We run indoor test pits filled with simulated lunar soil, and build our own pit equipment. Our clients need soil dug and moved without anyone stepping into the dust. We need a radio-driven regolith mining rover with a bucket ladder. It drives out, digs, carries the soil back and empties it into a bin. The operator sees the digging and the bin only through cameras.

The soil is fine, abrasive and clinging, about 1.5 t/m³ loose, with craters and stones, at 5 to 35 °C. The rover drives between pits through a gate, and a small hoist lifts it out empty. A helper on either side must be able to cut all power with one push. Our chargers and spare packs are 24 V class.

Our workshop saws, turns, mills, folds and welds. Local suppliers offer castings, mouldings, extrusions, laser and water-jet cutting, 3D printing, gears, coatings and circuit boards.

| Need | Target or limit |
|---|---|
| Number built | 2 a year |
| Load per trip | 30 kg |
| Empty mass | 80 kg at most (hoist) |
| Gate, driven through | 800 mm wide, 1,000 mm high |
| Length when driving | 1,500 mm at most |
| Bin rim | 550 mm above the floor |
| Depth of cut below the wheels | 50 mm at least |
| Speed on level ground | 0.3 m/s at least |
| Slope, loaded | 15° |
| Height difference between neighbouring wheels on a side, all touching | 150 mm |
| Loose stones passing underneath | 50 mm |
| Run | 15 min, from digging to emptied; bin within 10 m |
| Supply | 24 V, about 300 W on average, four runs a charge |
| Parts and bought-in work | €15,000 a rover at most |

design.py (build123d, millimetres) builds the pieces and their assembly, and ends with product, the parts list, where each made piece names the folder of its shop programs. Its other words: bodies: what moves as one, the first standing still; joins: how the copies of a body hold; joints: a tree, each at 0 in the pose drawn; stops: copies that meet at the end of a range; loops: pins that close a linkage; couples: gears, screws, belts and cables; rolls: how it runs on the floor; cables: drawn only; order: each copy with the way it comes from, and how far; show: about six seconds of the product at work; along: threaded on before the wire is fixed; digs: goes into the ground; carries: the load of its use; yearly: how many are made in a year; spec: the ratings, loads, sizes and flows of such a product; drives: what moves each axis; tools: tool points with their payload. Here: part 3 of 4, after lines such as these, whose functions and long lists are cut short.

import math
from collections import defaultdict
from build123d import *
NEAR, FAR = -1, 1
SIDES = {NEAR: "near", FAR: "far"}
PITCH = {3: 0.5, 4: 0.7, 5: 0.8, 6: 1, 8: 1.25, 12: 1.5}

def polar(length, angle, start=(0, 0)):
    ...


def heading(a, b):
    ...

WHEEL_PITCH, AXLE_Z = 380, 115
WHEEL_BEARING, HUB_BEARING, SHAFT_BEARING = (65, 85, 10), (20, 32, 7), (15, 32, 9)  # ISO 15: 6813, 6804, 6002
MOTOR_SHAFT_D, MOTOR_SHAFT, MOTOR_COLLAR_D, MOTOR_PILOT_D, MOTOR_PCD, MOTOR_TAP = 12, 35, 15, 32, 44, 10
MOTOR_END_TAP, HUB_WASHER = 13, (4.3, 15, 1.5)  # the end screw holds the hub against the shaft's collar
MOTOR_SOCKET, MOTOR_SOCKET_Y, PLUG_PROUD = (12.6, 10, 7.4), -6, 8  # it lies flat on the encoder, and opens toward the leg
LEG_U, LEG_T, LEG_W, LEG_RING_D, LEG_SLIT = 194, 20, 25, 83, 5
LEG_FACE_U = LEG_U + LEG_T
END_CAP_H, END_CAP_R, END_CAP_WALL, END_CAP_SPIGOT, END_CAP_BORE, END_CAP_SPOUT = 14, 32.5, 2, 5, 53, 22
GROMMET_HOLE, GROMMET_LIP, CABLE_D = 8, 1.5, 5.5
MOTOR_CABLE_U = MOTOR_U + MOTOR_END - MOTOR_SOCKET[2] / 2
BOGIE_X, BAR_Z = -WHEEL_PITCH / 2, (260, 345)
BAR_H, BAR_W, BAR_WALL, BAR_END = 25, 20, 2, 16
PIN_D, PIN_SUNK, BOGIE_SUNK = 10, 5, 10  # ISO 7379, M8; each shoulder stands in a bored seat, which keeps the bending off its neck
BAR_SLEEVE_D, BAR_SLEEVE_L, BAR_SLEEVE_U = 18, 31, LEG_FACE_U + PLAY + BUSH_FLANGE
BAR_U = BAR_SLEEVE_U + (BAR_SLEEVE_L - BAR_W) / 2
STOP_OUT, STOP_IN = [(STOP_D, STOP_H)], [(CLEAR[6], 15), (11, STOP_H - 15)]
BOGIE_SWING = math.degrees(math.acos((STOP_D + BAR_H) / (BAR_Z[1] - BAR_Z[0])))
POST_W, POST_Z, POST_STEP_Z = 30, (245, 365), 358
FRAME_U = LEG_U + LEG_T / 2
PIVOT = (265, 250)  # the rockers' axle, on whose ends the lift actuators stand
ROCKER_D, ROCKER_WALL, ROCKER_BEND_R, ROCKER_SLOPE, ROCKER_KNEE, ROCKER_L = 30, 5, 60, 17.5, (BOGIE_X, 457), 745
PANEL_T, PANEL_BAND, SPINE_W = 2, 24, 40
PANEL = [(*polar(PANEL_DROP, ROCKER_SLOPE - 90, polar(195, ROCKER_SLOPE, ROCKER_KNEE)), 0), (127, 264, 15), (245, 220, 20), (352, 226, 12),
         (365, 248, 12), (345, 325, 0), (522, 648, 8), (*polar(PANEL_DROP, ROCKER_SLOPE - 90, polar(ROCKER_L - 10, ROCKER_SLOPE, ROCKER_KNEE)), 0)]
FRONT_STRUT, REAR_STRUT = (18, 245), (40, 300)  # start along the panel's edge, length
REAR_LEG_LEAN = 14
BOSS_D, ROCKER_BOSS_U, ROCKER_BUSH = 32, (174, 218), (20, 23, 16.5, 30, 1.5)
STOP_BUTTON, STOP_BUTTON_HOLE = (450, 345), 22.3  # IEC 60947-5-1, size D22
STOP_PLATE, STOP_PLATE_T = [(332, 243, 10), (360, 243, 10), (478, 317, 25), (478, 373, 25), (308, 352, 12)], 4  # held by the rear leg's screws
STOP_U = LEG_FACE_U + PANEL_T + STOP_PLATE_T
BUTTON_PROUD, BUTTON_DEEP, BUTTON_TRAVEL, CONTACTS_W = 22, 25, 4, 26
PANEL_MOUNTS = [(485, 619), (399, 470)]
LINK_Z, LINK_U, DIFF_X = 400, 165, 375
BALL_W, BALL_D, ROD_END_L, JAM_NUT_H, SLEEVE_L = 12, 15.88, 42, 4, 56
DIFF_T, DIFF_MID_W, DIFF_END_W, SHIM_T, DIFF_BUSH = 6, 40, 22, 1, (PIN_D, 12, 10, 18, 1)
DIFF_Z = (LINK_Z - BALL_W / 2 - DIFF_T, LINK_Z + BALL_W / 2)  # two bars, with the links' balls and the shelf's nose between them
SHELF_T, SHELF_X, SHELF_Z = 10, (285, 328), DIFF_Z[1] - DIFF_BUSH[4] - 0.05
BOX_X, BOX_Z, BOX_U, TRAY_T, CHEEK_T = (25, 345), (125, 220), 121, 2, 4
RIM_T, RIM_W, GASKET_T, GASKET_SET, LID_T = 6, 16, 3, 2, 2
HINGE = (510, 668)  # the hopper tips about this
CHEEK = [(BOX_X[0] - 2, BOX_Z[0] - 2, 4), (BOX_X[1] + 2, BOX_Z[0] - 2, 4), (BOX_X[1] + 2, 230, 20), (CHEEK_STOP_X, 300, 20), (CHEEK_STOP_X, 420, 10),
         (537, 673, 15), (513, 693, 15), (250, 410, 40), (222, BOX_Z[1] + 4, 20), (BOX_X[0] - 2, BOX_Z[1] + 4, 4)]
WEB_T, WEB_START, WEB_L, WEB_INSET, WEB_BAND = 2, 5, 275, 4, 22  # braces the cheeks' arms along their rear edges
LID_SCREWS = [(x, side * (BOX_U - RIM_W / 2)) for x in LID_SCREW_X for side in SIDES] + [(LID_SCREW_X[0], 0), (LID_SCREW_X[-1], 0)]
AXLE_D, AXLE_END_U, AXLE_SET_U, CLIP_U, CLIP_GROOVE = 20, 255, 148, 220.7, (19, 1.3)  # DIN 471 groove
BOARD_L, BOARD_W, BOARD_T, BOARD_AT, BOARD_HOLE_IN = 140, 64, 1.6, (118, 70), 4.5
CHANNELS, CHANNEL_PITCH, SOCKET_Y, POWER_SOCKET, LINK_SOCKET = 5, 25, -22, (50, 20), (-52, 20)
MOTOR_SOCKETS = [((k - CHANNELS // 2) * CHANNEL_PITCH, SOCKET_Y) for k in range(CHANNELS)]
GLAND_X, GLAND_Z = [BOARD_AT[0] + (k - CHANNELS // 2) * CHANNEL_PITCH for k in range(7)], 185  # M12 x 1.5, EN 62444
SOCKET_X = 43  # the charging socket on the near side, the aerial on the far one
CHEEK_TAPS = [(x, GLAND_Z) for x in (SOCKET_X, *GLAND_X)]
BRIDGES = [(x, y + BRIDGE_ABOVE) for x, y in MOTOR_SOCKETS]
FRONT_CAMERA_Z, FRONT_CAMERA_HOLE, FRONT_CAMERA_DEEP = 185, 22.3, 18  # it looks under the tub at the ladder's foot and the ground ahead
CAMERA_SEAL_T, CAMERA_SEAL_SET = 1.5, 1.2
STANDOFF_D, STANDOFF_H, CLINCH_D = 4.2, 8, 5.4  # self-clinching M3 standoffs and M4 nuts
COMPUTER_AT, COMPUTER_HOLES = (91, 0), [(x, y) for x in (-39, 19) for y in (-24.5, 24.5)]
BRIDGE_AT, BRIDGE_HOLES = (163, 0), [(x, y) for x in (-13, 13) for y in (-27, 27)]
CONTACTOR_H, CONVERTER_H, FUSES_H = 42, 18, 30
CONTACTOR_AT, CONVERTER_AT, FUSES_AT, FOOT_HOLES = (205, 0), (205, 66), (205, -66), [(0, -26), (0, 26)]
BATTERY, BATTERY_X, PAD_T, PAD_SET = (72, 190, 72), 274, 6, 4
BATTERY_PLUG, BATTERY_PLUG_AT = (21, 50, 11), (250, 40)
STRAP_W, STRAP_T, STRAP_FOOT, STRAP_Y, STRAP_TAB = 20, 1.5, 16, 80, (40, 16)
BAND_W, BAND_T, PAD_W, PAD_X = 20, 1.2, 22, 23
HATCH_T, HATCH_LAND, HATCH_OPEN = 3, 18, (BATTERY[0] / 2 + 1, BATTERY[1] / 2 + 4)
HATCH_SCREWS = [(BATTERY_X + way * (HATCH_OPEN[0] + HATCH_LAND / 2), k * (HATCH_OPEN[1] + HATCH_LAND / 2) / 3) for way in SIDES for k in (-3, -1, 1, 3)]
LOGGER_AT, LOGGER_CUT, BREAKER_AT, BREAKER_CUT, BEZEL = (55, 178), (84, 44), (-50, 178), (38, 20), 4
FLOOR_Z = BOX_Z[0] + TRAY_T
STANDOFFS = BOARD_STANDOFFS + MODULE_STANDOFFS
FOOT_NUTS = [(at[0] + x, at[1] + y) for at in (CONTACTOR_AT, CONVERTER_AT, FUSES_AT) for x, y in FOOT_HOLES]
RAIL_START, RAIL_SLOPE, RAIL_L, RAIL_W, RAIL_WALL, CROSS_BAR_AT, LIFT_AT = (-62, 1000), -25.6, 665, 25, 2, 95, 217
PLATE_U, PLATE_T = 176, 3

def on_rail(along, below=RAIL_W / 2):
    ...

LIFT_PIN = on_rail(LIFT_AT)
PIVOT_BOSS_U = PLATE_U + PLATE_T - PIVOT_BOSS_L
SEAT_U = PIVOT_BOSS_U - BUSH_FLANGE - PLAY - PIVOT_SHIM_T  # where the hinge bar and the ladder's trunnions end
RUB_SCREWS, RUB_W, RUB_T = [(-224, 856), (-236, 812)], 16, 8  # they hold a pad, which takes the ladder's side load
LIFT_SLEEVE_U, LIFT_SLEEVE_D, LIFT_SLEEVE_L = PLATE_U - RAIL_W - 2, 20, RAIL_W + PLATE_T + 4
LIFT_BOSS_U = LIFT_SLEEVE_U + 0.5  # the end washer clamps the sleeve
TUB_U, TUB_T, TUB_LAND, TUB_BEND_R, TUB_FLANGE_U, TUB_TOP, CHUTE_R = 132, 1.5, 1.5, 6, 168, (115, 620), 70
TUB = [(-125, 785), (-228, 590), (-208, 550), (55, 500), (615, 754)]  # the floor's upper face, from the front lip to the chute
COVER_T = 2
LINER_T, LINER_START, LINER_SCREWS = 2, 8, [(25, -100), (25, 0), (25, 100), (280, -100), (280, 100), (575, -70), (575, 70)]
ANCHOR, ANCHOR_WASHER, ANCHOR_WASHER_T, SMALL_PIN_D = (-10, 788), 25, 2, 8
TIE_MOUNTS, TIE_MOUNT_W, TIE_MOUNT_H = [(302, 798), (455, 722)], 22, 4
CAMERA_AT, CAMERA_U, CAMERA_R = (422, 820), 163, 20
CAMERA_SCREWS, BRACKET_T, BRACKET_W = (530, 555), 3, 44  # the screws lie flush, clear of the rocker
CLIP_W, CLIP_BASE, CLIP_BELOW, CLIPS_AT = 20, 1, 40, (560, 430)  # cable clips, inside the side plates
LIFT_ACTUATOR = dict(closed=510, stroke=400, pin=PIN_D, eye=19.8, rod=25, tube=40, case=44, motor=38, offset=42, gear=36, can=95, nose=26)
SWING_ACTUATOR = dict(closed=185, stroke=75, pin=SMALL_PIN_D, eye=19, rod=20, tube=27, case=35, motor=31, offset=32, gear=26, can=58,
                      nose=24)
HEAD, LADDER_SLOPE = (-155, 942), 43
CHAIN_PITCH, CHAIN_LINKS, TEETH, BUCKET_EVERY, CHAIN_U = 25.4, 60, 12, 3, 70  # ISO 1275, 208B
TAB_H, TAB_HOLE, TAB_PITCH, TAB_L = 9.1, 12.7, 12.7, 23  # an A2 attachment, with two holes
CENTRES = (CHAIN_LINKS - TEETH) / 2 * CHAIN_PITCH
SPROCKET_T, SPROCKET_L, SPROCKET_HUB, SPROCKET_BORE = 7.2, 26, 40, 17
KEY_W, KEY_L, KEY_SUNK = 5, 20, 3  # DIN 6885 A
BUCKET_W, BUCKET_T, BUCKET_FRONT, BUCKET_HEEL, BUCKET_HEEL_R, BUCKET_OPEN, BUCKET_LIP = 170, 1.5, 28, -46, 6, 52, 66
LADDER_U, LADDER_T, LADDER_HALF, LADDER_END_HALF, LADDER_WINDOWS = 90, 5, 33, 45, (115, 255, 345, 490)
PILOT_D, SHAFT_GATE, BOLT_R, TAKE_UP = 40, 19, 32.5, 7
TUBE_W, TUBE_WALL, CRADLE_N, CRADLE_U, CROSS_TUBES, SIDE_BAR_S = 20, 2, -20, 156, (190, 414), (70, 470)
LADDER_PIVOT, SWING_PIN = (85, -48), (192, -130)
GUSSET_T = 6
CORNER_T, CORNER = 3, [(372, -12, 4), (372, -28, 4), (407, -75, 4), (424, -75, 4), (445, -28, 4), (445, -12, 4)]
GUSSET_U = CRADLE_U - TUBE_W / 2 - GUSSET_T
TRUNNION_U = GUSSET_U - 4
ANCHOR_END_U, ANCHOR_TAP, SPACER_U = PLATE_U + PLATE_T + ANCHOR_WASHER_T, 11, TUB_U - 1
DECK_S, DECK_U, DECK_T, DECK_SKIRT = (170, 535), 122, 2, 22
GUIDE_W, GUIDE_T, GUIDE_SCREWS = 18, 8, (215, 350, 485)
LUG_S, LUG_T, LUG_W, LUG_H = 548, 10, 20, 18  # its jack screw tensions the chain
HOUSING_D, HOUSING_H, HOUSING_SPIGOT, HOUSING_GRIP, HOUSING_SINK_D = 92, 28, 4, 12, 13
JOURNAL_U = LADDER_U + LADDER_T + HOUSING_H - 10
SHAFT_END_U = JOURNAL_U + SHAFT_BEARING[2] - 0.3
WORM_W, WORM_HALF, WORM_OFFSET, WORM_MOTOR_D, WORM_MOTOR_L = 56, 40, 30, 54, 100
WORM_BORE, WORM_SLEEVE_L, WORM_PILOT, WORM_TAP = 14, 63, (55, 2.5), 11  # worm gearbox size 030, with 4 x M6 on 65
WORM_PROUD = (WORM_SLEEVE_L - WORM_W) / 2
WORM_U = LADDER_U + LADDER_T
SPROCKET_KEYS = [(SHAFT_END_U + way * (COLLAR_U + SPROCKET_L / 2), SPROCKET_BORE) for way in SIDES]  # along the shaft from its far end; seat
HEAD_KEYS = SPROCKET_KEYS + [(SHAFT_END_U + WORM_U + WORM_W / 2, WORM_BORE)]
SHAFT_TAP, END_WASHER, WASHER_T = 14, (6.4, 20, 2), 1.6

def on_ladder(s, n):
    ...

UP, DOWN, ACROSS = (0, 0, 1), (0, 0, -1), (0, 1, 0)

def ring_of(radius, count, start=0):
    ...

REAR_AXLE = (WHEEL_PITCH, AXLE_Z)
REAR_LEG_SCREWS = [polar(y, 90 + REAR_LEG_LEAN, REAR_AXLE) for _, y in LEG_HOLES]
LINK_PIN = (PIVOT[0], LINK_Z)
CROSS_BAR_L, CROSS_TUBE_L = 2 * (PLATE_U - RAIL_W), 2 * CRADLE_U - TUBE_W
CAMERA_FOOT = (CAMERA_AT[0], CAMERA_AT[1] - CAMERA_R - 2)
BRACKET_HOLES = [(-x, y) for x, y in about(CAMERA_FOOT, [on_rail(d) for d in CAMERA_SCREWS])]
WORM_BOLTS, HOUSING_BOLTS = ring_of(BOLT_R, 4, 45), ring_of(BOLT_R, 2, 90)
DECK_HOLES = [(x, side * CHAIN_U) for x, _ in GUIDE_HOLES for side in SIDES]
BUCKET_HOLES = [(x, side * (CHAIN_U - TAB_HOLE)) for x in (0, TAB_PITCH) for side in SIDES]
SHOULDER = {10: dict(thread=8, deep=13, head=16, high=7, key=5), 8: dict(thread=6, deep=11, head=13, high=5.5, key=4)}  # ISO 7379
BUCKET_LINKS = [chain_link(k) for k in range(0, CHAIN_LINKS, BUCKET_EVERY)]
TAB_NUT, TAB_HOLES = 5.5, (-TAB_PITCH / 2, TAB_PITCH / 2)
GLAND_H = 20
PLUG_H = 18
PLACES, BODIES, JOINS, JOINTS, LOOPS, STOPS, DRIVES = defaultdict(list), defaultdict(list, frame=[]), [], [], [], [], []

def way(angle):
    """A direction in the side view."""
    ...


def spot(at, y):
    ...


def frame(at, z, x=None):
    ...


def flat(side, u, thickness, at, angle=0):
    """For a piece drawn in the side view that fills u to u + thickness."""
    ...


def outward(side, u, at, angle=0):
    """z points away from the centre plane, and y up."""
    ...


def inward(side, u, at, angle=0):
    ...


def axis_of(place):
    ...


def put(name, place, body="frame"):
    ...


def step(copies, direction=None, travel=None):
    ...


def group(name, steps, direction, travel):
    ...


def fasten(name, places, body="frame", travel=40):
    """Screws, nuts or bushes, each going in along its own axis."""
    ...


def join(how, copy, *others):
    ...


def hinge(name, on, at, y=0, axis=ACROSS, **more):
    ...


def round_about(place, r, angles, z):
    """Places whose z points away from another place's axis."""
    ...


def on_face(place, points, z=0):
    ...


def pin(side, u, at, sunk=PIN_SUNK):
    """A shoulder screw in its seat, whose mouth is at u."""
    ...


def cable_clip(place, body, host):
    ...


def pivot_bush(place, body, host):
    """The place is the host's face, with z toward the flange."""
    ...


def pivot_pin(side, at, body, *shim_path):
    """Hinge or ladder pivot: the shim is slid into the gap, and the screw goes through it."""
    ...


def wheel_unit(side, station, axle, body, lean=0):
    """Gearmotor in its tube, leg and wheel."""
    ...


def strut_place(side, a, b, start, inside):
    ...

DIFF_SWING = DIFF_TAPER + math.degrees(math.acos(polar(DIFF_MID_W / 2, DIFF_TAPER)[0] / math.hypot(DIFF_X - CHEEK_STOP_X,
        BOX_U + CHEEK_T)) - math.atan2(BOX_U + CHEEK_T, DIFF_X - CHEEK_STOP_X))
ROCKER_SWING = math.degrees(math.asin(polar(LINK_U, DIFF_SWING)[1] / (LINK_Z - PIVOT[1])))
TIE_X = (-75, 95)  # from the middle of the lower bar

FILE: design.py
def rocker(side):
    """One side frame with its bogie, wheels and link. The welded frame is aged as one, which gives the tube 170 MPa beside its seams;
    a full hopper and the wheels' peak torque ask 95 there."""
    name, out, back = SIDES[side], (0, side, 0), (0, -side, 0)
    body = f"{name} rocker"
    inner = put("Inner panel", flat(side, LEG_U - PANEL_T, PANEL_T, PIVOT), body)
    panel = put(f"{name.capitalize()} side panel", flat(side, LEG_FACE_U, PANEL_T, PIVOT), body)
    struts = [join("weld", put("Front strut", strut_place(side, PANEL[1], PANEL[0], FRONT_STRUT[0], -90), body), inner, panel),
              join("weld", put("Rear strut", strut_place(side, PANEL[5], PANEL[6], REAR_STRUT[0], 90), body), inner, panel)]
    boss = join("weld", put("Rocker boss", outward(side, ROCKER_BOSS_U[0], PIVOT), body), inner, panel)
    tube = join("weld", put("Rocker tube", flat(side, FRAME_U, 0, (BOGIE_X, POST_Z[1])), body), inner, panel)
    post = join("weld", put("Bogie post", frame((BOGIE_X, side * FRAME_U, POST_Z[0]), out, UP), body), tube)
    plug = join("press", put("Tube plug", frame(spot(polar(ROCKER_L, ROCKER_SLOPE, ROCKER_KNEE), side * FRAME_U), way(ROCKER_SLOPE)), body), tube)
    steps = [step(inner), step(struts, out, 10), step(panel, out, 10), step(boss, out, 55),
             step(join("weld", put("Link boss", outward(side, LINK_U + BALL_W / 2, LINK_PIN), body), inner, panel), back, 30),
             step(tube, way(ROCKER_SLOPE + 90), 400), step(post, DOWN, 10), step(plug, way(ROCKER_SLOPE), 20),
             step(join("press", put("Rocker bush", outward(side, ROCKER_BOSS_U[1], PIVOT), body), boss), out, 20),
             step(join("press", put("Rocker bush", inward(side, ROCKER_BOSS_U[0], PIVOT), body), boss), back, 20)]
    stop_at = (BOGIE_X, sum(BAR_Z) / 2)
    steps += [step(stop := put("Bogie stop", outward(side, LEG_FACE_U, stop_at), body), out, 10),
              *fasten("Cap screw M6x30", [outward(side, LEG_FACE_U + STOP_IN[0][1], stop_at)], body)]
    stations = (("front", -WHEEL_PITCH), ("middle", 0))
    for level, z in zip(("lower", "upper"), BAR_Z):
        link = f"{name} {level} bar"
        bar = put("Bogie bar", flat(side, BAR_U + BAR_W / 2, 0, (-WHEEL_PITCH - BAR_END, z)), link)
        pivots = [(x, z) for x in (-WHEEL_PITCH, BOGIE_X, 0)]
        sleeves = [join("weld", put("Bar sleeve", outward(side, BAR_SLEEVE_U, at), link), bar) for at in pivots]
        fittings = [step(bar), step(sleeves, out, 35)]
        for at, sleeve in zip(pivots, sleeves):
            fittings += [pivot_bush(inward(side, BAR_SLEEVE_U, at), link, sleeve), pivot_bush(outward(side, BAR_SLEEVE_U + BAR_SLEEVE_L, at), link, sleeve)]
        if level == "lower":
            fittings += [{"put": [join("tie", put("Cable tie", flat(side, BAR_U + BAR_W / 2, 0, (BOGIE_X + x, z)), link), bar) for x in TIE_X],
                          "in_place": "tied"}]
        steps += [*group(link, fittings, out, 40), *fasten("Shoulder screw 10x45", [pin(side, LEG_FACE_U, (BOGIE_X, z), BOGIE_SUNK)], body, 65)]
        hinge(link, body, (BOGIE_X, z), side * (BAR_U + BAR_W / 2), range=[-BOGIE_SWING, BOGIE_SWING], holds_by="load")
        STOPS.extend({"joint": link, "at": end * BOGIE_SWING, "between": [bar, stop]} for end in SIDES)
    for station, x in stations:
        leg = f"{name} {station} leg"
        hinge(leg, f"{name} upper bar", (x, BAR_Z[1]), side * (BAR_U + BAR_W / 2), range=[-BOGIE_SWING, BOGIE_SWING], holds_by="load")
        LOOPS.append({"between": [leg, f"{name} lower bar"], "at": (x, side * (BAR_U + BAR_W / 2), BAR_Z[0]), "axis": ACROSS})
        steps += [*group(*wheel_unit(side, station, (x, AXLE_Z), leg), DOWN, 260),
                  *fasten("Shoulder screw 10x45", [pin(side, LEG_FACE_U, (x, z), BOGIE_SUNK) for z in BAR_Z], leg, 65)]
    steps += [*group(*wheel_unit(side, "rear", REAR_AXLE, body, REAR_LEG_LEAN), way(REAR_LEG_LEAN - 90), 150),
              step(put("Stop plate", flat(side, LEG_FACE_U + PANEL_T, STOP_PLATE_T, PIVOT), body), out, 15),
              *fasten("Button screw M8x40", [outward(side, STOP_U, at) for at in REAR_LEG_SCREWS], body, 45),
              *fasten("Lock nut M8", [inward(side, LEG_U - PANEL_T, at) for at in REAR_LEG_SCREWS], body, 15)]
    place, button = outward(side, STOP_U, STOP_BUTTON), f"{name} stop button"
    steps += [step([put("Stop button", place, body), put("Stop button head", place, button)], out, 20),
              step(put("Stop button nut", place * Pos(0, 0, -STOP_PLATE_T - 6), body), back, 30),
              step(put("Stop button contacts", place, body), back, 20)]
    JOINTS.append({"name": button, "type": "slide", "on": body, "moves": button, "at": tuple(place.position), "axis": back, "range": [0, BUTTON_TRAVEL]})
    if side == NEAR:
        steps += [step([join("glue", put("Tie mount", outward(side, LEG_FACE_U + PANEL_T, at, heading(PANEL[5], PANEL[6])), body), panel)
                        for at in PANEL_MOUNTS], out, 10)]
    link, front = f"{name} link", frame(spot(LINK_PIN, side * LINK_U), (-1, 0, 0), UP)
    rear = frame((DIFF_X, side * LINK_U, LINK_Z), (1, 0, 0), ACROSS)
    reach = (DIFF_X - PIVOT[0] - SLEEVE_L) / 2
    rod = [step(put("Link sleeve", front * Pos(0, 0, -reach - SLEEVE_L), link))]
    for end, owner in ((front, body), (rear, "differential")):
        rod += group(f"{link} {owner} end",
                     [step([put("Rod end", end, link), put("Rod end ball", end, owner)]),
                      step(put("Thin nut M8", end * Pos(0, 0, -reach), link), axis_of(end * Rot(180, 0, 0)), 25)], axis_of(end), 20)
    steps += [*group(link, rod, back, 20), *fasten("Cap screw M8x25", [inward(side, LINK_U - BALL_W / 2, LINK_PIN)], body)]
    hinge(body, "frame", PIVOT, side * FRAME_U, range=[-ROCKER_SWING, ROCKER_SWING], holds_by="load")
    JOINTS.append({"name": link, "type": "ball", "on": "differential", "moves": link, "at": (DIFF_X, side * LINK_U, LINK_Z), "axis": (1, 0, 0),
                   "range": [-DIFF_SWING - 3, DIFF_SWING + 3], "holds_by": "load"})
    LOOPS.append({"between": [link, body], "type": "ball", "at": spot(LINK_PIN, side * LINK_U)})
    return [*group(body, steps, out, 120),
            step(put("Axle shim", outward(side, CLIP_U - SHIM_T - 0.1, PIVOT)), out, 20),  # chosen from 0.5 to 2 for 0.2 to 0.5 of end play
            step(join("snap", put("Circlip", outward(side, CLIP_U, PIVOT)), "Axle-1"), out, 20),
            *fasten("Cap screw M8x35", [Pos(DIFF_X, side * LINK_U, DIFF_Z[1] + DIFF_T)], "differential"),
            *fasten("Lock nut M8", [frame((DIFF_X, side * LINK_U, DIFF_Z[0]), DOWN)], "differential", 15)]


CHEEK_RUN = [(300, 415), (470, 615)]  # the cables' way up a cheek's arm


def body_and_electrics():
    tray = put("Tray", Pos(0, 0, BOX_Z[0]))
    cheeks = [join("weld", put("Cheek", flat(side, BOX_U, CHEEK_T, PIVOT)), tray) for side in SIDES]
    straps = [join("weld", put("Battery strap", Pos(BATTERY_X, side * STRAP_Y, FLOOR_Z) * Rot(0, 0, 180 * (side == NEAR))), tray) for side in SIDES]
    arm = heading(CHEEK[4], CHEEK[5])
    web = frame(spot(polar(WEB_INSET, arm + 90, polar(WEB_START + WEB_L / 2, arm, CHEEK[4])), 0), way(arm + 90), way(arm))
    steps = [step(tray),
             step([join("press", put("Standoff M3x8", Pos(x, y, BOX_Z[0])), tray) for x, y in STANDOFFS], DOWN, 15),
             step([join("press", put("Clinch nut M4", frame((x, y, BOX_Z[0]), DOWN)), tray) for x, y in FOOT_NUTS], DOWN, 10),
             step([join("press", put("Clinch nut M4", Pos(x, y, FLOOR_Z)), tray) for x, y in HATCH_SCREWS], UP, 100),
             step(straps, UP, 100), step(join("weld", put("Rim", Pos(0, 0, BOX_Z[1] - RIM_T)), tray, *cheeks), UP, 10),
             *[step(cheek, (0, side, 0), 10) for side, cheek in zip(SIDES, cheeks)],
             step(shelf := join("weld", put("Shelf", Pos(DIFF_X, 0, SHELF_Z - SHELF_T)), *cheeks), (1, 0, 0), 100),
             step(join("weld", put("Web", web), *cheeks), way(arm - 90), 10),
             step(join("weld", put("Hinge bar", inward(FAR, SEAT_U, HINGE)), *cheeks), (0, -1, 0), 2 * SEAT_U)]
    steps += [step(join("weld", put("Axle boss", frame(spot(PIVOT, side * BOX_U), (0, side, 0), UP)), cheek), (0, side, 0), 10)
              for side, cheek in zip(SIDES, cheeks)]
    steps += [step(join("press", put("Differential bush", Pos(DIFF_X, 0, SHELF_Z)), shelf), UP, 12)]
    run = heading(*CHEEK_RUN)
    steps += [cable_clip(outward(side, BOX_U + CHEEK_T, polar(along, run, CHEEK_RUN[0]), run), "frame", cheek)
              for side, cheek in zip(SIDES, cheeks) for along in (60, 210)]
    top = BOX_Z[0] + STANDOFF_H
    for side in SIDES:
        place = Pos(BOARD_AT[0], side * BOARD_AT[1], top) * Rot(0, 0, 180 * (side == FAR))
        board = put("Driver board", place)
        steps += [step([join("glue", put("Heat pad", p), tray) for p in on_face(place, BRIDGES, FLOOR_Z - top)], UP, 100)]
        plugs = [put("Motor plug", p)
                 for p in on_face(place, MOTOR_SOCKETS, BOARD_T)] + [put("Power plug", place * Pos(*POWER_SOCKET, BOARD_T)),
                         put("Link plug", place * Pos(*LINK_SOCKET, BOARD_T))]
        steps += group(f"{SIDES[side]} board", [step(board), step([join("solder", plug, board) for plug in plugs], UP, 10)], UP, 100)
    steps += [step([put("Computer", Pos(*COMPUTER_AT, top)), put("Chain driver", Pos(*BRIDGE_AT, top))], UP, 100),
              *fasten("Pan screw M3x6", [Pos(x, y, top + BOARD_T) for x, y in STANDOFFS], travel=100),
              step([put(name, Pos(*at, FLOOR_Z)) for name, at in (("Contactor", CONTACTOR_AT), ("Converter", CONVERTER_AT), ("Fuse box", FUSES_AT))],
                   UP, 100),
              *fasten("Button screw M4x8", [Pos(x, y, FLOOR_Z + STRAP_T) for x, y in FOOT_NUTS], travel=105),
              step([put(name, frame((BOX_X[1], *at), (1, 0, 0), ACROSS))
                    for name, at in (("Logger gasket", LOGGER_AT), ("Breaker gasket", BREAKER_AT))], (1, 0, 0), 10),
              step([join("snap", put(name, frame((BOX_X[1] + GASKET_SET, *at), (1, 0, 0), ACROSS)), tray)
                    for name, at in (("Energy logger", LOGGER_AT), ("Breaker", BREAKER_AT))], (1, 0, 0), 40),
              *fasten("Cable gland", [outward(side, BOX_U + CHEEK_T, (x, GLAND_Z)) for side in SIDES for x in GLAND_X], travel=15),
              *fasten("Aerial", [outward(FAR, BOX_U + CHEEK_T, CHEEK_TAPS[0])], travel=15),
              *fasten("Charging socket", [outward(NEAR, BOX_U + CHEEK_T, CHEEK_TAPS[0])], travel=15),
              step(put("Front camera seal", frame((BOX_X[0], 0, FRONT_CAMERA_Z), (-1, 0, 0))), (-1, 0, 0), 10),
              step(put("Front camera", frame((BOX_X[0] - CAMERA_SEAL_SET, 0, FRONT_CAMERA_Z), (-1, 0, 0))), (-1, 0, 0), 25),
              step(put("Front camera nut", frame((BOX_X[0] + TRAY_T, 0, FRONT_CAMERA_Z), (1, 0, 0))), (1, 0, 0), 20),
              step(put("Lid gasket", Pos(0, 0, BOX_Z[1])), (-1, 0, 0), 330),
              step([put("Gasket stop", Pos(x, y, BOX_Z[1])) for x, y in LID_SCREWS], UP, 10),
              {"put": [put("Lid", Pos(0, 0, BOX_Z[1] + GASKET_SET))], "path": [(0, 0, 4), (-330, 0, 0)]},
              *fasten("Button screw M4x10", [Pos(x, y, BOX_Z[1] + GASKET_SET + LID_T) for x, y in LID_SCREWS], travel=15)]
    bars, top = [put("Differential bar", Pos(DIFF_X, 0, z), "differential") for z in DIFF_Z], DIFF_Z[1] + DIFF_T
    steps += [step(bars, (1, 0, 0), 60),
              step(put("Shim ring", Pos(DIFF_X, 0, DIFF_Z[0] - SHIM_T), "differential"), DOWN, 10),
              *fasten("Shoulder screw 10x25", [frame((DIFF_X, 0, top), DOWN)], "differential", 45),
              *fasten("Washer M8", [Pos(DIFF_X, 0, top)], "differential", 15),
              *fasten("Lock nut M8", [Pos(DIFF_X, 0, top + WASHER_T)], "differential", 15),
              step(put("Axle", inward(FAR, AXLE_END_U, PIVOT)), (0, -1, 0), 2 * AXLE_END_U),
              *fasten("Set screw M6x6", [Pos(PIVOT[0], side * AXLE_SET_U, PIVOT[1] + AXLE_D / 2 + 6) for side in SIDES], travel=15)]
    hinge("differential", "frame", (DIFF_X, LINK_Z), axis=UP, range=[-DIFF_SWING, DIFF_SWING], holds_by="load")
    STOPS.extend({"joint": "differential", "at": side * DIFF_SWING, "between": [bars[0], cheek]} for side, cheek in zip(SIDES, cheeks))
    return steps


def battery():
    """It goes in last, from below."""
    top = BOX_Z[0] - GASKET_SET
    hatch = put("Hatch", Pos(0, 0, top - HATCH_T))
    lined = [step(hatch), step([join("glue", put("Battery pad", Pos(BATTERY_X + side * PAD_X, 0, top)), hatch) for side in SIDES], UP, 10),
             step(join("glue", put("Hatch gasket", Pos(0, 0, top)), hatch), UP, 10),
             step([put("Gasket stop", Pos(x, y, top)) for x, y in HATCH_SCREWS], UP, 10)]
    return [step([put("Battery", Pos(BATTERY_X, 0, top + PAD_SET)), put("Battery plug", Pos(*BATTERY_PLUG_AT, FLOOR_Z + BATTERY[2]))], DOWN, 90),
            {"put": [join("tie", put("Battery band", Pos(BATTERY_X, 0, FLOOR_Z)), "Battery strap-1", "Battery strap-2")], "in_place": "tied"},
            *group("hatch", lined, DOWN, 20), *fasten("Button screw M4x10", [frame((x, y, top - HATCH_T), DOWN) for x, y in HATCH_SCREWS], travel=15)]


def actuator(kind, side, u, foot, top, on, pushes, sizes, newtons, speed):
    """The case swings about its foot on one body, and the rod is pinned to another."""
    name, angle, out = f"{SIDES[side]} {kind}", heading(foot, top), math.dist(foot, top) - sizes["closed"]
    place, title = frame(spot(foot, side * u), way(angle), way(angle - 90)), kind.capitalize() + " actuator"
    copies = [put(title, place, name + " case"), put(title + " wiper", place, name + " case"), put(title + " rod", place * Pos(0, 0, out), name)]
    hinge(name + " case", on, foot, side * u, range=[-35, 35], holds_by="load")  # no stops: the rod's pin sets its angle
    JOINTS.append({"name": name, "type": "slide", "on": name + " case", "moves": name, "at": spot(foot, side * u), "axis": way(angle),
                   "range": [-out, sizes["stroke"] - out]})
    LOOPS.append({"between": [name, pushes], "at": spot(top, side * u), "axis": ACROSS})
    DRIVES.append({"joint": name, "by": [copies[0], copies[2]], "rated": newtons, "peak": newtons, "speed": speed,
                   "brake": True})
    return step(copies, (0, side, 0), 60)


def swing_of(centre, foot, top, sizes):
    """How far the angle at a hinge closes and opens over an actuator's stroke."""
    a, b = math.dist(centre, foot), math.dist(centre, top)
    angle = lambda length: math.degrees(math.acos((a * a + b * b - length * length) / (2 * a * b)))
    return [angle(sizes["closed"] + out) - angle(math.dist(foot, top)) for out in (0, sizes["stroke"])]


FOOT = on_ladder(CENTRES, 0)
UP_LADDER, DOWN_LADDER, OFF_LADDER, UNDER_LADDER = (way(LADDER_SLOPE + turn) for turn in (0, 180, 90, 270))


def chain_shaft(name, centre, keys, direction):
    body = name.lower()
    place = frame(spot(centre, SHAFT_END_U), (0, -1, 0), UP_LADDER)
    steps = [step(put(name, place, body)), step([put("Key", place * Pos(seat / 2 - KEY_SUNK, 0, z), body) for z, seat in keys], UP_LADDER, 15)]
    for side in SIDES:
        hub = inward(side, CHAIN_U, centre, LADDER_SLOPE)
        steps += [step(put("Sprocket", hub, body), (0, side, 0), 120),
                  *fasten("Set screw M5x8", round_about(hub, SPROCKET_BORE / 2 - KEY_SUNK + KEY_W + 8, [0], SPROCKET_L / 2), body, 50)]
    hinge(body, "ladder", centre)
    return group(body, steps, direction, 110)


def shaft_end(side, u, centre, body):
    return [step(put("End washer", outward(side, u, centre), body), (0, side, 0), 10),
            *fasten("Button screw M6x12", [outward(side, u + END_WASHER[2], centre)], body, 20)]


def bearing_unit(side, centre, body):
    out, bolts = (0, side, 0), [(turn, polar(BOLT_R, LADDER_SLOPE + turn, centre)) for turn in (90, 270)]
    housing = put("Bearing housing", outward(side, WORM_U - HOUSING_SPIGOT, centre, LADDER_SLOPE), "ladder")
    rings = [join("press", put("Shaft bearing outer ring", outward(side, JOURNAL_U, centre), "ladder"), housing),
             put("Shaft bearing inner ring", outward(side, JOURNAL_U, centre), body)]
    return [step(housing, out, 40), step(rings, out, 20),
            *[step(put("Lock nut M6", inward(side, LADDER_U, at), "ladder"), way(LADDER_SLOPE + turn), 40) for turn, at in bolts],
            *fasten("Cap screw M6x25", [outward(side, WORM_U + HOUSING_GRIP, at) for _, at in bolts], "ladder", 50),
            *shaft_end(side, JOURNAL_U + SHAFT_BEARING[2], centre, body)]


def ladder():
    body = "ladder"
    lie = lambda side, u, thickness, at=HEAD: flat(side, u, thickness, at, LADDER_SLOPE)
    rails = [put(f"{name.capitalize()} ladder rail", lie(side, LADDER_U, LADDER_T), body) for side, name in SIDES.items()]
    tubes = [join("weld", put("Cross tube", frame(spot(on_ladder(s, CRADLE_N), -CROSS_TUBE_L / 2), OFF_LADDER, ACROSS), body), *rails)
             for s in CROSS_TUBES]
    steps = [step(rails), step(tubes, (0, -1, 0), CROSS_TUBE_L)]
    for side, rail in zip(SIDES, rails):
        out = (0, side, 0)
        bar = join("weld", put("Side bar", lie(side, CRADLE_U, 0, on_ladder(SIDE_BAR_S[1], CRADLE_N)), body), *tubes)
        arm = join("weld", put("Ladder arm", frame(spot(on_ladder(CROSS_TUBES[1], CRADLE_N - TUBE_W / 2), side * CRADLE_U), ACROSS, UP_LADDER), body),
                   bar)
        gusset = join("weld", put("Pivot gusset", lie(side, GUSSET_U, GUSSET_T), body), bar, arm)
        steps += [step(join("weld", put("Tension lug", frame(spot(on_ladder(LUG_S, 0), side * (WORM_U + LUG_H / 2)), DOWN_LADDER, OFF_LADDER), body),
                            rail), out, 10),
                  step(bar, out, 10), step(arm, UNDER_LADDER, 30), step(gusset, UNDER_LADDER, 170),
                  step(join("weld", put("Trunnion", outward(side, TRUNNION_U, on_ladder(*LADDER_PIVOT)), body), gusset), out, 30),
                  step(join("weld", put("Corner gusset", lie(side, CRADLE_U + TUBE_W / 2, CORNER_T), body), bar, arm), out, 10),
                  step(join("weld", put("Clevis plate", lie(side, CRADLE_U + TUBE_W / 2, CORNER_T), body), arm), out, 10)]
    deck = frame(spot(on_ladder(DECK_S[1], LADDER_HALF), 0), OFF_LADDER, UP_LADDER)
    steps += [step(join("weld", put("Deck", deck, body), *rails), OFF_LADDER, 40),
              step([put("Chain guide", deck * Pos(0, side * CHAIN_U, DECK_T), body) for side in SIDES], OFF_LADDER, 15),
              *fasten("Countersunk screw M4x16", on_face(deck, DECK_HOLES, DECK_T + GUIDE_T - 1), body, 25),
              *fasten("Lock nut M4", [p * Rot(180, 0, 0) for p in on_face(deck, DECK_HOLES)], body, 80)]
    steps += chain_shaft("Head shaft", HEAD, HEAD_KEYS, UP_LADDER) + chain_shaft("Foot shaft", FOOT, SPROCKET_KEYS, DOWN_LADDER)
    worm = lie(NEAR, WORM_U, WORM_W)
    steps += [step([put("Chain gearbox", worm, body), put("Chain motor", worm, body),
                    put("Chain gearbox output", worm * Pos(0, 0, -WORM_PROUD), "head shaft")], (0, -1, 0), 80),
              *shaft_end(NEAR, WORM_U + WORM_W + WORM_PROUD, HEAD, "head shaft")]
    steps += [{"put": [put("Button screw M6x12", inward(NEAR, LADDER_U, polar(BOLT_R, angle, HEAD)), body)],
               "path": [(0, 70, 0), tuple(60 * v for v in way(angle))]} for angle in range(LADDER_SLOPE + 45, 405 + LADDER_SLOPE, 90)]
    steps += bearing_unit(FAR, HEAD, "head shaft") + bearing_unit(NEAR, FOOT, "foot shaft") + bearing_unit(FAR, FOOT, "foot shaft")
    for side, name in SIDES.items():
        bolt, nut = (frame(spot(on_ladder(s, 0), side * (WORM_U + LUG_H / 2)), UP_LADDER, OFF_LADDER) for s in (CENTRES - HOUSING_D / 2 - 30, LUG_S))
        steps += group(f"{name} jack screw", [step(put("Hex bolt M6x30", bolt, body)), step(put("Nut M6", nut, body), DOWN_LADDER, 25)], UP_LADDER, 20)
    loop = lie(NEAR, 0, 0)
    steps += [{"put": [put("Chain", loop * Pos(0, 0, -side * CHAIN_U) * Rot(180 * (side == NEAR), 0, 0), body) for side in SIDES],
               "in_place": "wound"}]
    for link in BUCKET_LINKS:
        place = loop * link * frame((TAB_HOLES[0], TAB_H, 0), ACROSS, (1, 0, 0))
        steps += [step(put("Bucket", place, body), axis_of(place), 65),
                  *fasten("Button screw M4x8", on_face(place, BUCKET_HOLES, BUCKET_T), body, 70)]
    eye, end = on_ladder(*SWING_PIN), CRADLE_U + TUBE_W / 2 + CORNER_T - 30
    for side in SIDES:
        steps += [{**actuator("swing", side, CRADLE_U, ANCHOR, eye, "hopper", body, SWING_ACTUATOR, 1500, 6), "from": way(heading(eye, ANCHOR))},
                  *fasten("Shoulder screw 8x30", [outward(side, end, eye)], body, 50),
                  *fasten("Pin shim", [inward(side, end + SHIM_T, eye)], body, 15),
                  *fasten("Washer M6", [inward(side, end, eye)], body, 15),
                  *fasten("Lock nut M6", [inward(side, end - WASHER_T, eye)], body, 15)]
    DRIVES.append({"joint": "head shaft", "by": ["Chain gearbox-1", "Chain gearbox output-1"], "rated": 17, "peak": 20, "speed": 210})
    return steps

def hopper():
    body, pivot = "hopper", on_ladder(*LADDER_PIVOT)
    slope = frame(spot(TUB[3], 0), way(heading(*TUB[3:]) + 90), way(heading(*TUB[3:])))
    floor = put("Tub floor", slope, body)
    steps, rails, later = [step(floor)], [], []
    for side, name in SIDES.items():
        out, name = (0, side, 0), name.capitalize()
        wall = join("weld", put(f"{name} tub wall", flat(side, TUB_U, 0, on_rail(0, RAIL_W), RAIL_SLOPE), body), floor)
        rail = join("weld", put(f"{name} top rail", flat(side, PLATE_U - RAIL_W / 2, 0, on_rail(0), RAIL_SLOPE), body), wall)
        cheek = join("weld", put(f"{name} side plate", flat(side, PLATE_U, PLATE_T, HINGE), body), rail)
        bosses = [join("weld", put("Pivot boss", outward(side, PIVOT_BOSS_U, at), body), cheek) for at in (HINGE, pivot)]
        anchor = join("weld", put("Anchor boss", inward(side, ANCHOR_END_U, ANCHOR), body), cheek)
        washer = join("weld", put("Anchor washer", outward(side, PLATE_U + PLATE_T, ANCHOR, 35), body), cheek)
        steps += [step(wall, out, 10), step(join("weld", put("Anchor spacer", outward(side, SPACER_U, ANCHOR), body), wall), out, 10),
                  step(rail, way(RAIL_SLOPE + 90), 10),
                  *group(f"{SIDES[side]} hopper side", [step(cheek), step([*bosses, anchor], (0, -side, 0), 10), step(washer, out, 10)], out, 30),
                  step(join("weld", put("Lift sleeve", outward(side, LIFT_SLEEVE_U, LIFT_PIN), body), cheek, rail), out, 40)]
        later += [pivot_bush(inward(side, PIVOT_BOSS_U, at), body, boss) for at, boss in zip((HINGE, pivot), bosses)]
        later += [step(put("Lift boss", outward(side, LIFT_BOSS_U, LIFT_PIN), body), out, 40),
                  *shaft_end(-side, -LIFT_SLEEVE_U, LIFT_PIN, body)]  # screwed in from inside the hopper
        later += [step(put("Rub pad", flat(side, PLATE_U - RUB_T, RUB_T, RUB_SCREWS[0], heading(*RUB_SCREWS)), body), (0, -side, 0), 10),
                  *fasten("Button screw M5x10", [outward(side, PLATE_U + PLATE_T, at) for at in RUB_SCREWS], body, 15)]
        later += [cable_clip(inward(side, PLATE_U, on_rail(along, CLIP_BELOW), RAIL_SLOPE), body, cheek) for along in CLIPS_AT]
        later += [{"put": [join("glue", put("Tub cover", flat(side, TUB_U + TUB_T, COVER_T, TUB[3]), body), wall)],
                   "path": [(0, side * 3, 0), (0, 0, -260)]}]
        rails.append(rail)
    steps += [step(join("weld", put("Cross bar", frame(spot(on_rail(CROSS_BAR_AT), -CROSS_BAR_L / 2), way(RAIL_SLOPE + 90), ACROSS), body), *rails),
                   way(RAIL_SLOPE + 90), 40), *later,
              step(put("Tub liner", slope, body), way(heading(*TUB[3:])), 620),
              *fasten("Button screw M4x10", on_face(slope, LINER_SCREWS, LINER_T), body, 15),
              *fasten("Lock nut M4", [p * Rot(180, 0, 0) for p in on_face(slope, LINER_SCREWS, -TUB_T)], body, 15)]
    steps += group("ladder", ladder(), DOWN_LADDER, 420)
    for side in SIDES:
        steps += [*pivot_pin(side, pivot, "ladder", (UP_LADDER, 40), (OFF_LADDER, 180)),
                  *fasten("Shoulder screw 8x40", [inward(side, ANCHOR_END_U - ANCHOR_TAP, ANCHOR)], body, 60)]
    steps += [step([join("glue", put("Tie mount", outward(NEAR, PLATE_U + PLATE_T, at, RAIL_SLOPE), body), "Near side plate-1") for at in TIE_MOUNTS],
                   (0, -1, 0), 10)]
    bracket = outward(FAR, PLATE_U + PLATE_T, CAMERA_FOOT)
    camera = [step(put("Camera bracket", bracket, body)), step(put("Camera", Pos(*spot(CAMERA_AT, CAMERA_U)), body), UP, 20),
              *fasten("Cap screw M6x10", [frame((CAMERA_FOOT[0], CAMERA_U, CAMERA_FOOT[1] - BRACKET_T), DOWN)], body, 65)]
    steps += [*group("camera", camera, ACROSS, 50), *fasten("Countersunk screw M4x16", on_face(bracket, BRACKET_HOLES, BRACKET_T), body)]
    hinge(body, "frame", HINGE, range=swing_of(HINGE, PIVOT, LIFT_PIN, LIFT_ACTUATOR), holds_by=["Lift actuator-1", "Lift actuator rod-1"])
    hinge("ladder", body, pivot, range=swing_of(pivot, ANCHOR, on_ladder(*SWING_PIN), SWING_ACTUATOR),
          holds_by=["Swing actuator-1", "Swing actuator rod-1"])
    return [*group(body, steps, UP, 300), *[s for side in SIDES for s in pivot_pin(side, HINGE, "frame", ((1, 0, 0), 120))]]


LIFT_U = AXLE_END_U + 10
ORDER = body_and_electrics() + hopper() + rocker(NEAR) + rocker(FAR)
for side in SIDES:
    ORDER += [actuator("lift", side, LIFT_U, PIVOT, LIFT_PIN, "frame", "hopper", LIFT_ACTUATOR, 1000, 12),  # at its bridge's current limit
              *fasten("Shoulder screw 10x25", [pin(side, AXLE_END_U, PIVOT)], travel=45),
              *fasten("Shoulder screw 10x25", [pin(side, AXLE_END_U, LIFT_PIN)], "hopper", 45)]
ORDER += battery()


def root_first(joints, known=("frame",)):
    ready = [j for j in joints if j["on"] in known]
    return ready + root_first([j for j in joints if j not in ready], [j["moves"] for j in ready]) if joints else []


# ---- Cables; a corner is (x, u, z)
CABLES = []


def cable(side, d, *runs, finish="black rubber"):
    """Runs are (body, corner, corner, ...). Each corner is rounded as widely as its neighbours allow."""
    bodies = [body for body, *corners in runs for _ in corners]
    points = [Vector(x, side * u, z) for _, *corners in runs for x, u, z in corners]
    legs = [b - a for a, b in zip(points, points[1:])]
    need = [0, *[math.tan(math.radians(a.get_angle(b)) / 2) for a, b in zip(legs, legs[1:])], 0]
    radius = [leg.length / (need[k] + need[k + 1] + 1e-6) for k, leg in enumerate(legs)]
    through = [(bodies[0], points[0], legs[0])]
    for k in range(1, len(legs)):
        back = need[k] * min(radius[k - 1], radius[k], 20 * d)
        through += [(bodies[k], points[k] + leg.normalized() * reach, leg) for leg, reach in ((legs[k - 1], -back), (legs[k], back))]
    through.append((bodies[-1], points[-1], legs[-1]))
    kept = [p for p, before in zip(through, [None, *through]) if not before or (p[1] - before[1]).length > 0.5]
    CABLES.append({"d": d, "finish": finish, "through": [[body, tuple(at), tuple(along.normalized())] for body, at, along in kept]})


def at_u(u, point):
    return (point[0], u, point[1])


BOARD_TOP = BOX_Z[0] + STANDOFF_H + BOARD_T
PLUG_TOP, PLUG_U, GLAND_END_U = BOARD_TOP + PLUG_H, BOARD_AT[1] - SOCKET_Y, BOX_U + CHEEK_T + GLAND_H
TURN_U, CHEEK_RUN_U = GLAND_END_U + 20, BOX_U + CHEEK_T + 4
BAR_RUN = (BAR_U + BAR_W / 2, BAR_Z[0] + (BAR_H + CABLE_D) / 2 + 0.2)
CONTACTOR_TOP, CONVERTER_TOP, FUSES_TOP = (FLOOR_Z + STRAP_T + height for height in (CONTACTOR_H, CONVERTER_H, FUSES_H))
COMPUTER_TOP = BOARD_TOP + 16


def from_gland(k, u=TURN_U):
    x = GLAND_X[k]
    return [(x, PLUG_U, PLUG_TOP), (x, PLUG_U, GLAND_Z)] * (k < CHANNELS) + [(x, GLAND_END_U - GLAND_H - 9, GLAND_Z), (x, GLAND_END_U, GLAND_Z),
            (x, u, GLAND_Z)]


def into_wheel(x, above, lean=0):
    """Down the leg's inner face, and through the grommet to the motor's plug."""
    return [at_u(MOTOR_CABLE_U, polar(r, 90 + lean, (x, AXLE_Z))) for r in (above, END_CAP_R + GROMMET_LIP, MOTOR_SOCKET_Y + PLUG_PROUD)]


def up_the_cheek(lane):
    """Along the cheek's arm, and half round the hinge bar."""
    u = CHEEK_RUN_U + 6 * lane
    return [(195 + 25 * lane, u, 260), *[at_u(u, at) for at in CHEEK_RUN], (HINGE[0] + 21, u + 3, HINGE[1] - 38), (HINGE[0] + 33, u + 9, HINGE[1] + 5)]


def along_the_rail(lane, to):
    return [at_u(PLATE_U - 4 - 6 * lane, on_rail(along, CLIP_BELOW)) for along in (605, to)]


def stop_lead(side):
    """The near button's lead starts on the fuse box, and the far one's on the contactor."""
    u, z = (82, FUSES_TOP) if side == NEAR else (16, CONTACTOR_TOP)
    return [(GLAND_X[6] - 2, u, z), (GLAND_X[6] - 2, u, GLAND_Z + 5 * (side == FAR))]


CONTACTS_U = STOP_U - BUTTON_DEEP + 7
CONTACTS_SIDE = [polar(r, 180, STOP_BUTTON) for r in (45, 10)]
for side, name in SIDES.items():
    # Middle wheel
    cable(side, CABLE_D, ("frame", *from_gland(0), (GLAND_X[0], TURN_U, 285)),
          (f"{name} middle leg", (10, 178, 290), *into_wheel(0, 105)))
    # Lift actuator
    cable(side, CABLE_D, ("frame", *from_gland(1, 215)),
          (f"{name} lift case", (160, LIFT_U, 195), (232, LIFT_U, 205), at_u(LIFT_U, polar(42.8, heading(PIVOT, LIFT_PIN) + 79.2, PIVOT))),
          finish="grey rubber")
    # Front wheel, along the bogie's lower bar and down the leg
    cable(side, CABLE_D, ("frame", *from_gland(2), (GLAND_X[2], TURN_U, 290)),
          (f"{name} lower bar", (20, 165, 330), (-45, 175, 295), (-45, *BAR_RUN), (BOGIE_X + 70, *BAR_RUN),
           (BOGIE_X + 25, BAR_RUN[0] + 14, BAR_RUN[1]), (BOGIE_X - 25, BAR_RUN[0] + 14, BAR_RUN[1]), (BOGIE_X - 55, *BAR_RUN), (-310, *BAR_RUN),
           (-335, FRAME_U, BAR_RUN[1] + 10)),
          (f"{name} front leg", (-350, MOTOR_CABLE_U, 265), *into_wheel(-WHEEL_PITCH, 120)))
    # Swing actuator, round the hinge and along the hopper's top rail
    cable(side, CABLE_D, ("frame", *from_gland(3), (GLAND_X[3] + 10, TURN_U, 235), *up_the_cheek(0)),
          ("hopper", at_u(142, on_rail(660, 31)), *along_the_rail(1, 380)),
          (f"{name} swing case", (60, CRADLE_U, 770), (-10.5, CRADLE_U, 755)))
    # Rear wheel
    cable(side, CABLE_D, ("frame", *from_gland(4), (GLAND_X[4] + 45, TURN_U + 12, 205)),
          (f"{name} rocker", (320, 178, 215), (345, 178, 335), (430, 175, 300), (435, 186, 200), *into_wheel(WHEEL_PITCH, 75, REAR_LEG_LEAN)))
    # Stop button, between the 1 A fuse and the contactor's coil; it runs up between the rocker's two panels, and out over the rear leg's top
    cable(side, CABLE_D, ("frame", *stop_lead(side), *from_gland(6)),
          (f"{name} rocker", (300, FRAME_U, 180), (300, FRAME_U, 346), (317, FRAME_U, 361),
           *[at_u(CONTACTS_U, at) for at in CONTACTS_SIDE]))
# Chain motor, from its own driver
cable(NEAR, CABLE_D, ("frame", (BRIDGE_AT[0] - 5, 24, BOARD_TOP + 12), (BRIDGE_AT[0] - 5, 24, GLAND_Z - 8), (GLAND_X[5], 75, GLAND_Z), *from_gland(5),
                      (GLAND_X[5] + 5, TURN_U, 235), *up_the_cheek(1)),
      ("hopper", at_u(148, on_rail(660, 37)), *along_the_rail(0, 200), (-90, 165, 885)),
      ("ladder", *[at_u(WORM_U + WORM_W / 2, on_ladder(*at)) for at in ((45, -75), (105, -60), (105, WORM_OFFSET - WORM_MOTOR_D / 2))]))
# Camera, round the hinge and over the rail's end
cable(FAR, CABLE_D, ("frame", (COMPUTER_AT[0] + 33, 0, COMPUTER_TOP), (COMPUTER_AT[0] + 33, 0, GLAND_Z - 8), (GLAND_X[5], 75, GLAND_Z),
                     *from_gland(5), (GLAND_X[5] + 5, TURN_U, 235), *up_the_cheek(1)),
      ("hopper", at_u(150, on_rail(RAIL_L + 22, 10)), at_u(CAMERA_U, on_rail(RAIL_L, -15)), at_u(CAMERA_U, on_rail(RAIL_L - 55, -5)),
       (CAMERA_AT[0] + 35, CAMERA_U, CAMERA_AT[1] - 45), (CAMERA_AT[0] + 35, CAMERA_U, CAMERA_AT[1] - CAMERA_R - 1)))


def jumper(d, start, end, z, finish="black rubber"):
    """Inside the box: up from one terminal, across at the height z, and down onto the other."""
    cable(FAR, d, ("frame", start, (*start[:2], z), (*end[:2], z), end), finish=finish)


RED = "red rubber"
# Supply: plus through the breaker and the energy logger to the contactor, minus through the logger
# The pack's leads lie in a loop on its top, and follow it out through the hatch.
LEAD_Y, LEAD_Z, PANEL_X = BATTERY_PLUG_AT[1] - BATTERY_PLUG[1] / 2, FLOOR_Z + BATTERY[2] + BATTERY_PLUG[2] / 2, BOX_X[1] - 13
cable(FAR, 4, ("frame", (245, LEAD_Y, LEAD_Z), (245, -64, LEAD_Z), (300, -64, LEAD_Z), (300, -38, LEAD_Z), (PANEL_X, -38, LEAD_Z),
               (PANEL_X, -38, BREAKER_AT[1] + BREAKER_CUT[1] / 2)), finish=RED)
cable(FAR, 4, ("frame", (255, LEAD_Y, LEAD_Z), (255, -50, LEAD_Z), (285, -50, LEAD_Z), (285, 55, LEAD_Z), (PANEL_X, 55, LEAD_Z),
               (PANEL_X, 111, LEAD_Z), (PANEL_X, 111, LOGGER_AT[1]), (PANEL_X, LOGGER_AT[0] + LOGGER_CUT[0] / 2, LOGGER_AT[1])))
cable(FAR, 4, ("frame", (PANEL_X, BREAKER_AT[0] + BREAKER_CUT[0] / 2, BREAKER_AT[1]), (PANEL_X, LOGGER_AT[0] - LOGGER_CUT[0] / 2, LOGGER_AT[1])),
      finish=RED)


def on_contactor(x, y):
    return (CONTACTOR_AT[0] + x, CONTACTOR_AT[1] + y, CONTACTOR_TOP)


def on_fuses(x, y):
    return (FUSES_AT[0] + x, FUSES_AT[1] + y, FUSES_TOP)


def on_header(x):
    return (COMPUTER_AT[0] + x, COMPUTER_AT[1] - 23, BOARD_TOP + 9)


# Both poles go on from the contactor to the fuse box; a thin lead brings the coil's feed and return.
for k, finish in enumerate((RED, "black rubber")):
    jumper(4, (325, 25 + 10 * k, LOGGER_AT[1] + LOGGER_CUT[1] / 2), on_contactor(2, 4 + 10 * k), 214, finish)
    jumper(4, on_contactor(6 * k - 1, -14), on_fuses(6 * k - 1, 15), 184, finish)
jumper(3, on_contactor(11, -14), on_fuses(11, 15), 182)
# Each driver board has a two-core lead from its fuse and a serial link to the computer's pin header
for side in SIDES:
    power, link = ((BOARD_AT[0] - side * x, side * (BOARD_AT[1] - y), PLUG_TOP) for x, y in (POWER_SOCKET, LINK_SOCKET))
    jumper(5, on_fuses(-5 + 4 * side, 3 * side), power, 202.5 + 3.5 * side, RED)
    jumper(3, on_header(-20 + 4 * side), link, 168)
# Two-core leads to the chain's driver, to the converter and on to the computer; then the chain driver's link
jumper(4, on_fuses(-10, 16), (BRIDGE_AT[0] + 5, -24, BOARD_TOP + 12), 176, RED)
jumper(3, on_fuses(11, 4), (CONVERTER_AT[0] + 11, CONVERTER_AT[1] - 12, CONVERTER_TOP), 188, RED)
jumper(3, (CONVERTER_AT[0] - 6, CONVERTER_AT[1] - 8, CONVERTER_TOP), (COMPUTER_AT[0] - 30, 22, BOARD_TOP + 3), 199, RED)
jumper(3, on_header(12), (BRIDGE_AT[0], 24, BOARD_TOP + 8), 156)
# Aerial lead, the front camera's lead, and the charging socket's two cores to their fuse
cable(FAR, 2, ("frame", (COMPUTER_AT[0] - 10, 0, BOARD_TOP + 8), (COMPUTER_AT[0] - 10, 0, 172), (SOCKET_X + 10, 60, 172), (SOCKET_X, 90, GLAND_Z),
               (SOCKET_X, BOX_U + CHEEK_T - 8, GLAND_Z)))
cable(FAR, 3, ("frame", (BOX_X[0] - CAMERA_SEAL_SET + FRONT_CAMERA_DEEP, 0, FRONT_CAMERA_Z), (COMPUTER_AT[0] + 27, 0, FRONT_CAMERA_Z),
               (COMPUTER_AT[0] + 27, 0, COMPUTER_TOP)))
cable(NEAR, 4, ("frame", (SOCKET_X, BOX_U + CHEEK_T - 8, GLAND_Z), (SOCKET_X, 76, GLAND_Z), (FUSES_AT[0] - 8, 76, 195),
                (FUSES_AT[0] - 8, 76, FUSES_TOP)), finish=RED)

# ---- Parts list
BAR, SHEET, STAINLESS, ACETAL = "aluminium 6061-T6", "aluminium 5052-H32", "stainless steel 304", "acetal (POM)"


def made(material, finish, *names):
    return {name: {"folder": name.lower().replace(" ", "_"), "material": material, "finish": finish} for name in names}


def bought(unit, material, finish, grams, threads=()):
    return {"bought": unit, "material": material, "finish": finish, "grams": grams, **({"threads": threads} if threads else {})}


def thread(d, start, end, male=False, pitch=None):
    return {"male": male, "d": d, "pitch": pitch or PITCH[d], "from": tuple(start), "to": tuple(end)}


def shoulder_screw(d, length, grams):
    s = SHOULDER[d]
    return bought(f"shoulder screw {d} x {length}, M{s['thread']}, ISO 7379, 12.9", "alloy steel 12.9", "blackened steel", grams,
                  [thread(s["thread"], (0, 0, 0), (0, 0, -s["deep"]), True)])


SCREW_KINDS = {"Cap": "ISO4762", "Button": "ISO7380", "Countersunk": "ISO10642", "Pan": "ISO7045", "Set": "ISO4026", "Tapping": "TAPPING"}
WHEEL_MOTOR = "planetary gear motor 56 mm, 24 V, 30 rpm, 10 N m, 2.2 A, keyed shaft, encoder, side socket and latching plug"
LIFT = "electric linear actuator 24 V, 1500 N, 12 mm/s, stroke 400, 3 A, IP65, end switches and geared ten-turn potentiometer"
SWING = "electric linear actuator 24 V, 1500 N, 6 mm/s, stroke 75, 2.1 A, IP65, end switches and geared ten-turn potentiometer"
WORM = "worm gear motor size 030, 80:1, 24 V, 6 A, 35 rpm, 17 N m, hollow output 14"
E_STOP = "emergency stop mushroom switch for a 22 mm hole, low head 40, short body, latching, 2 NC, 10 A, IP65"
PACK = "lithium-ion battery pack 7S5P, 25 V, 15 Ah, 40 A, with protection board, thermistor and a keyed XT90 plug pair"
ROD_END = "rod end M8, male, right-hand, bore 8, 10 kN"
FRONT_CAMERA = "USB panel camera 5 V 1 W, wide angle, IP67, for a 22 mm hole, with its nut"
WHEEL_BALLS = "sealed ball bearing 6813-2RS, 65 x 85 x 10"
HUB_BALLS, SHAFT_BALLS = "sealed ball bearing 6804-2RS, 20 x 32 x 7", "sealed ball bearing 6002-2RS, 15 x 32 x 9"
PIECES = {
    **made(BAR, "aluminium", "Outer wheel disc", "Inner wheel disc", "Wheel hub", "Motor cap", "Motor tube", "Leg", "Bogie bar", "Bar sleeve", "Bogie post",
           "Front strut", "Rear strut", "Rocker boss", "Link boss", "Link sleeve",
           "Differential bar", "Cheek", "Rim", "Shelf", "Axle boss", "Hinge bar", "Near top rail", "Far top rail", "Cross bar", "Pivot boss",
           "Lift sleeve", "Stop plate", "Anchor boss", "Anchor spacer", "Anchor washer",
           "Near ladder rail", "Far ladder rail", "Cross tube", "Side bar", "Pivot gusset", "Corner gusset", "Clevis plate", "Trunnion", "Tension lug"),
    **made(BAR, "aluminium", "Rocker tube"),  # bought and bent in T4, and aged with its welded frame
    **made("aluminium 6061-T4", "aluminium", "Ladder arm"),
    **made("aluminium 7075-T6", "aluminium", "Lift boss"),
    **made(SHEET, "aluminium", "Near side panel", "Far side panel", "Inner panel", "Tray", "Battery strap", "Near side plate", "Far side plate",
           "Tub floor", "Near tub wall", "Far tub wall", "Deck", "Web", "Hatch"),
    **made(SHEET, "#463a6e paint", "Lid"), **made(SHEET, "black paint", "Camera bracket"),
    **made(BAR, "black anodised aluminium", "Bogie stop", "Bearing housing"),
    **made("PA12", "#262b38 plastic", "Tyre", "End cap"), **made("ABS", "#14181e plastic", "Tub cover"),
    **made("foam", "black foam", "Lid gasket", "Hatch gasket", "Logger gasket", "Breaker gasket", "Battery pad"),
    **made(ACETAL, "black plastic", "Pivot bush", "Chain guide", "Rub pad"), **made("PP", "white plastic", "Tub liner"),
    **made("stainless steel 303", "stainless steel", "Axle", "Head shaft", "Foot shaft"), **made(STAINLESS, "stainless steel", "Bucket"),
    **made("FR4", "green plastic", "Driver board"),
    **{name: {"bought": f"{SCREW_KINDS[name.split()[0]]} {name.split()[-1]}"}
       for name in PLACES if " screw " in name and name.split()[0] in SCREW_KINDS},
    "Lock nut M6": {"bought": "ISO7040 M6"}, "Lock nut M4": {"bought": "ISO10511 M4"}, "Nut M6": {"bought": "ISO4032 M6"},
    "Thin nut M8": {"bought": "ISO4035 M8"}, "Lock nut M8": {"bought": "ISO7040 M8"}, "Hex bolt M6x30": {"bought": "ISO4017 M6x30"},
    "Washer M6": {"bought": "ISO7089 M6"}, "Washer M8": {"bought": "ISO7089 M8"},
    "Standoff M3x8": {"bought": "STANDOFF M3x8"}, "Clinch nut M4": {"bought": "CLINCH M4"},
    "Hub bearing inner ring": bought(HUB_BALLS, "bearing steel", "ground steel", 6),
    "Hub bearing outer ring": bought(HUB_BALLS, "bearing steel", "ground steel", 12),
    "Shaft bearing inner ring": bought(SHAFT_BALLS, "bearing steel", "ground steel", 9),
    "Shaft bearing outer ring": bought(SHAFT_BALLS, "bearing steel", "ground steel", 21),
    "Wheel bearing inner ring": bought(WHEEL_BALLS, "bearing steel", "ground steel", 55),
    "Wheel bearing outer ring": bought(WHEEL_BALLS, "bearing steel", "ground steel", 73),
    "Shoulder screw 10x25": shoulder_screw(10, 25, 30), "Shoulder screw 10x45": shoulder_screw(10, 45, 42),
    "Shoulder screw 8x30": shoulder_screw(8, 30, 19), "Shoulder screw 8x40": shoulder_screw(8, 40, 23),
    "Wheel gearmotor": bought(WHEEL_MOTOR, "steel and zinc", "steel", 1500,
                              [thread(5, (x, y, 0), (x, y, -MOTOR_TAP)) for x, y in ring_of(MOTOR_PCD / 2, 4, 45)]),
    "Wheel gearmotor shaft": bought(WHEEL_MOTOR, "steel C45", "steel", 45,
                                    [thread(4, (0, 0, MOTOR_SHAFT), (0, 0, MOTOR_SHAFT - MOTOR_END_TAP))]),
    "Wheel gearmotor plug": bought(WHEEL_MOTOR, "pa6", "black plastic", 2),
    "Wheel key": bought("parallel key A 4 x 4 x 22, DIN 6885", "steel C45", "steel", 2.7),
    "Hub washer": bought("large washer 4.3 x 15 x 1.5", "steel", "zinc steel", 1.9),
    "Lift actuator": bought(LIFT, "aluminium and zinc", "aluminium", 1250), "Lift actuator wiper": bought(LIFT, "pa6", "black plastic", 10),
    "Lift actuator rod": bought(LIFT, "stainless steel", "stainless steel", 620),
    "Swing actuator": bought(SWING, "aluminium and zinc", "aluminium", 660), "Swing actuator wiper": bought(SWING, "pa6", "black plastic", 5),
    "Swing actuator rod": bought(SWING, "stainless steel", "stainless steel", 180),
    "Chain gearbox": bought(WORM, "die-cast aluminium", "grey paint", 1000, [thread(6, (x, y, 0), (x, y, WORM_TAP)) for x, y in WORM_BOLTS]),
    "Chain motor": bought(WORM, "steel", "black paint", 1000), "Chain gearbox output": bought(WORM, "steel C45", "steel", 200),
    "Chain": bought("double-pitch roller chain 208B, 60 pitches of 25.4, with an A2 attachment and two pressed-in M4 nuts at every third",
                    "steel", "blackened steel", 1050,
                    [thread(4, (link * Pos(x, TAB_H, TAB_HOLE)).position, (link * Pos(x, TAB_H - TAB_NUT, TAB_HOLE)).position)
                     for link in BUCKET_LINKS for x in TAB_HOLES]),
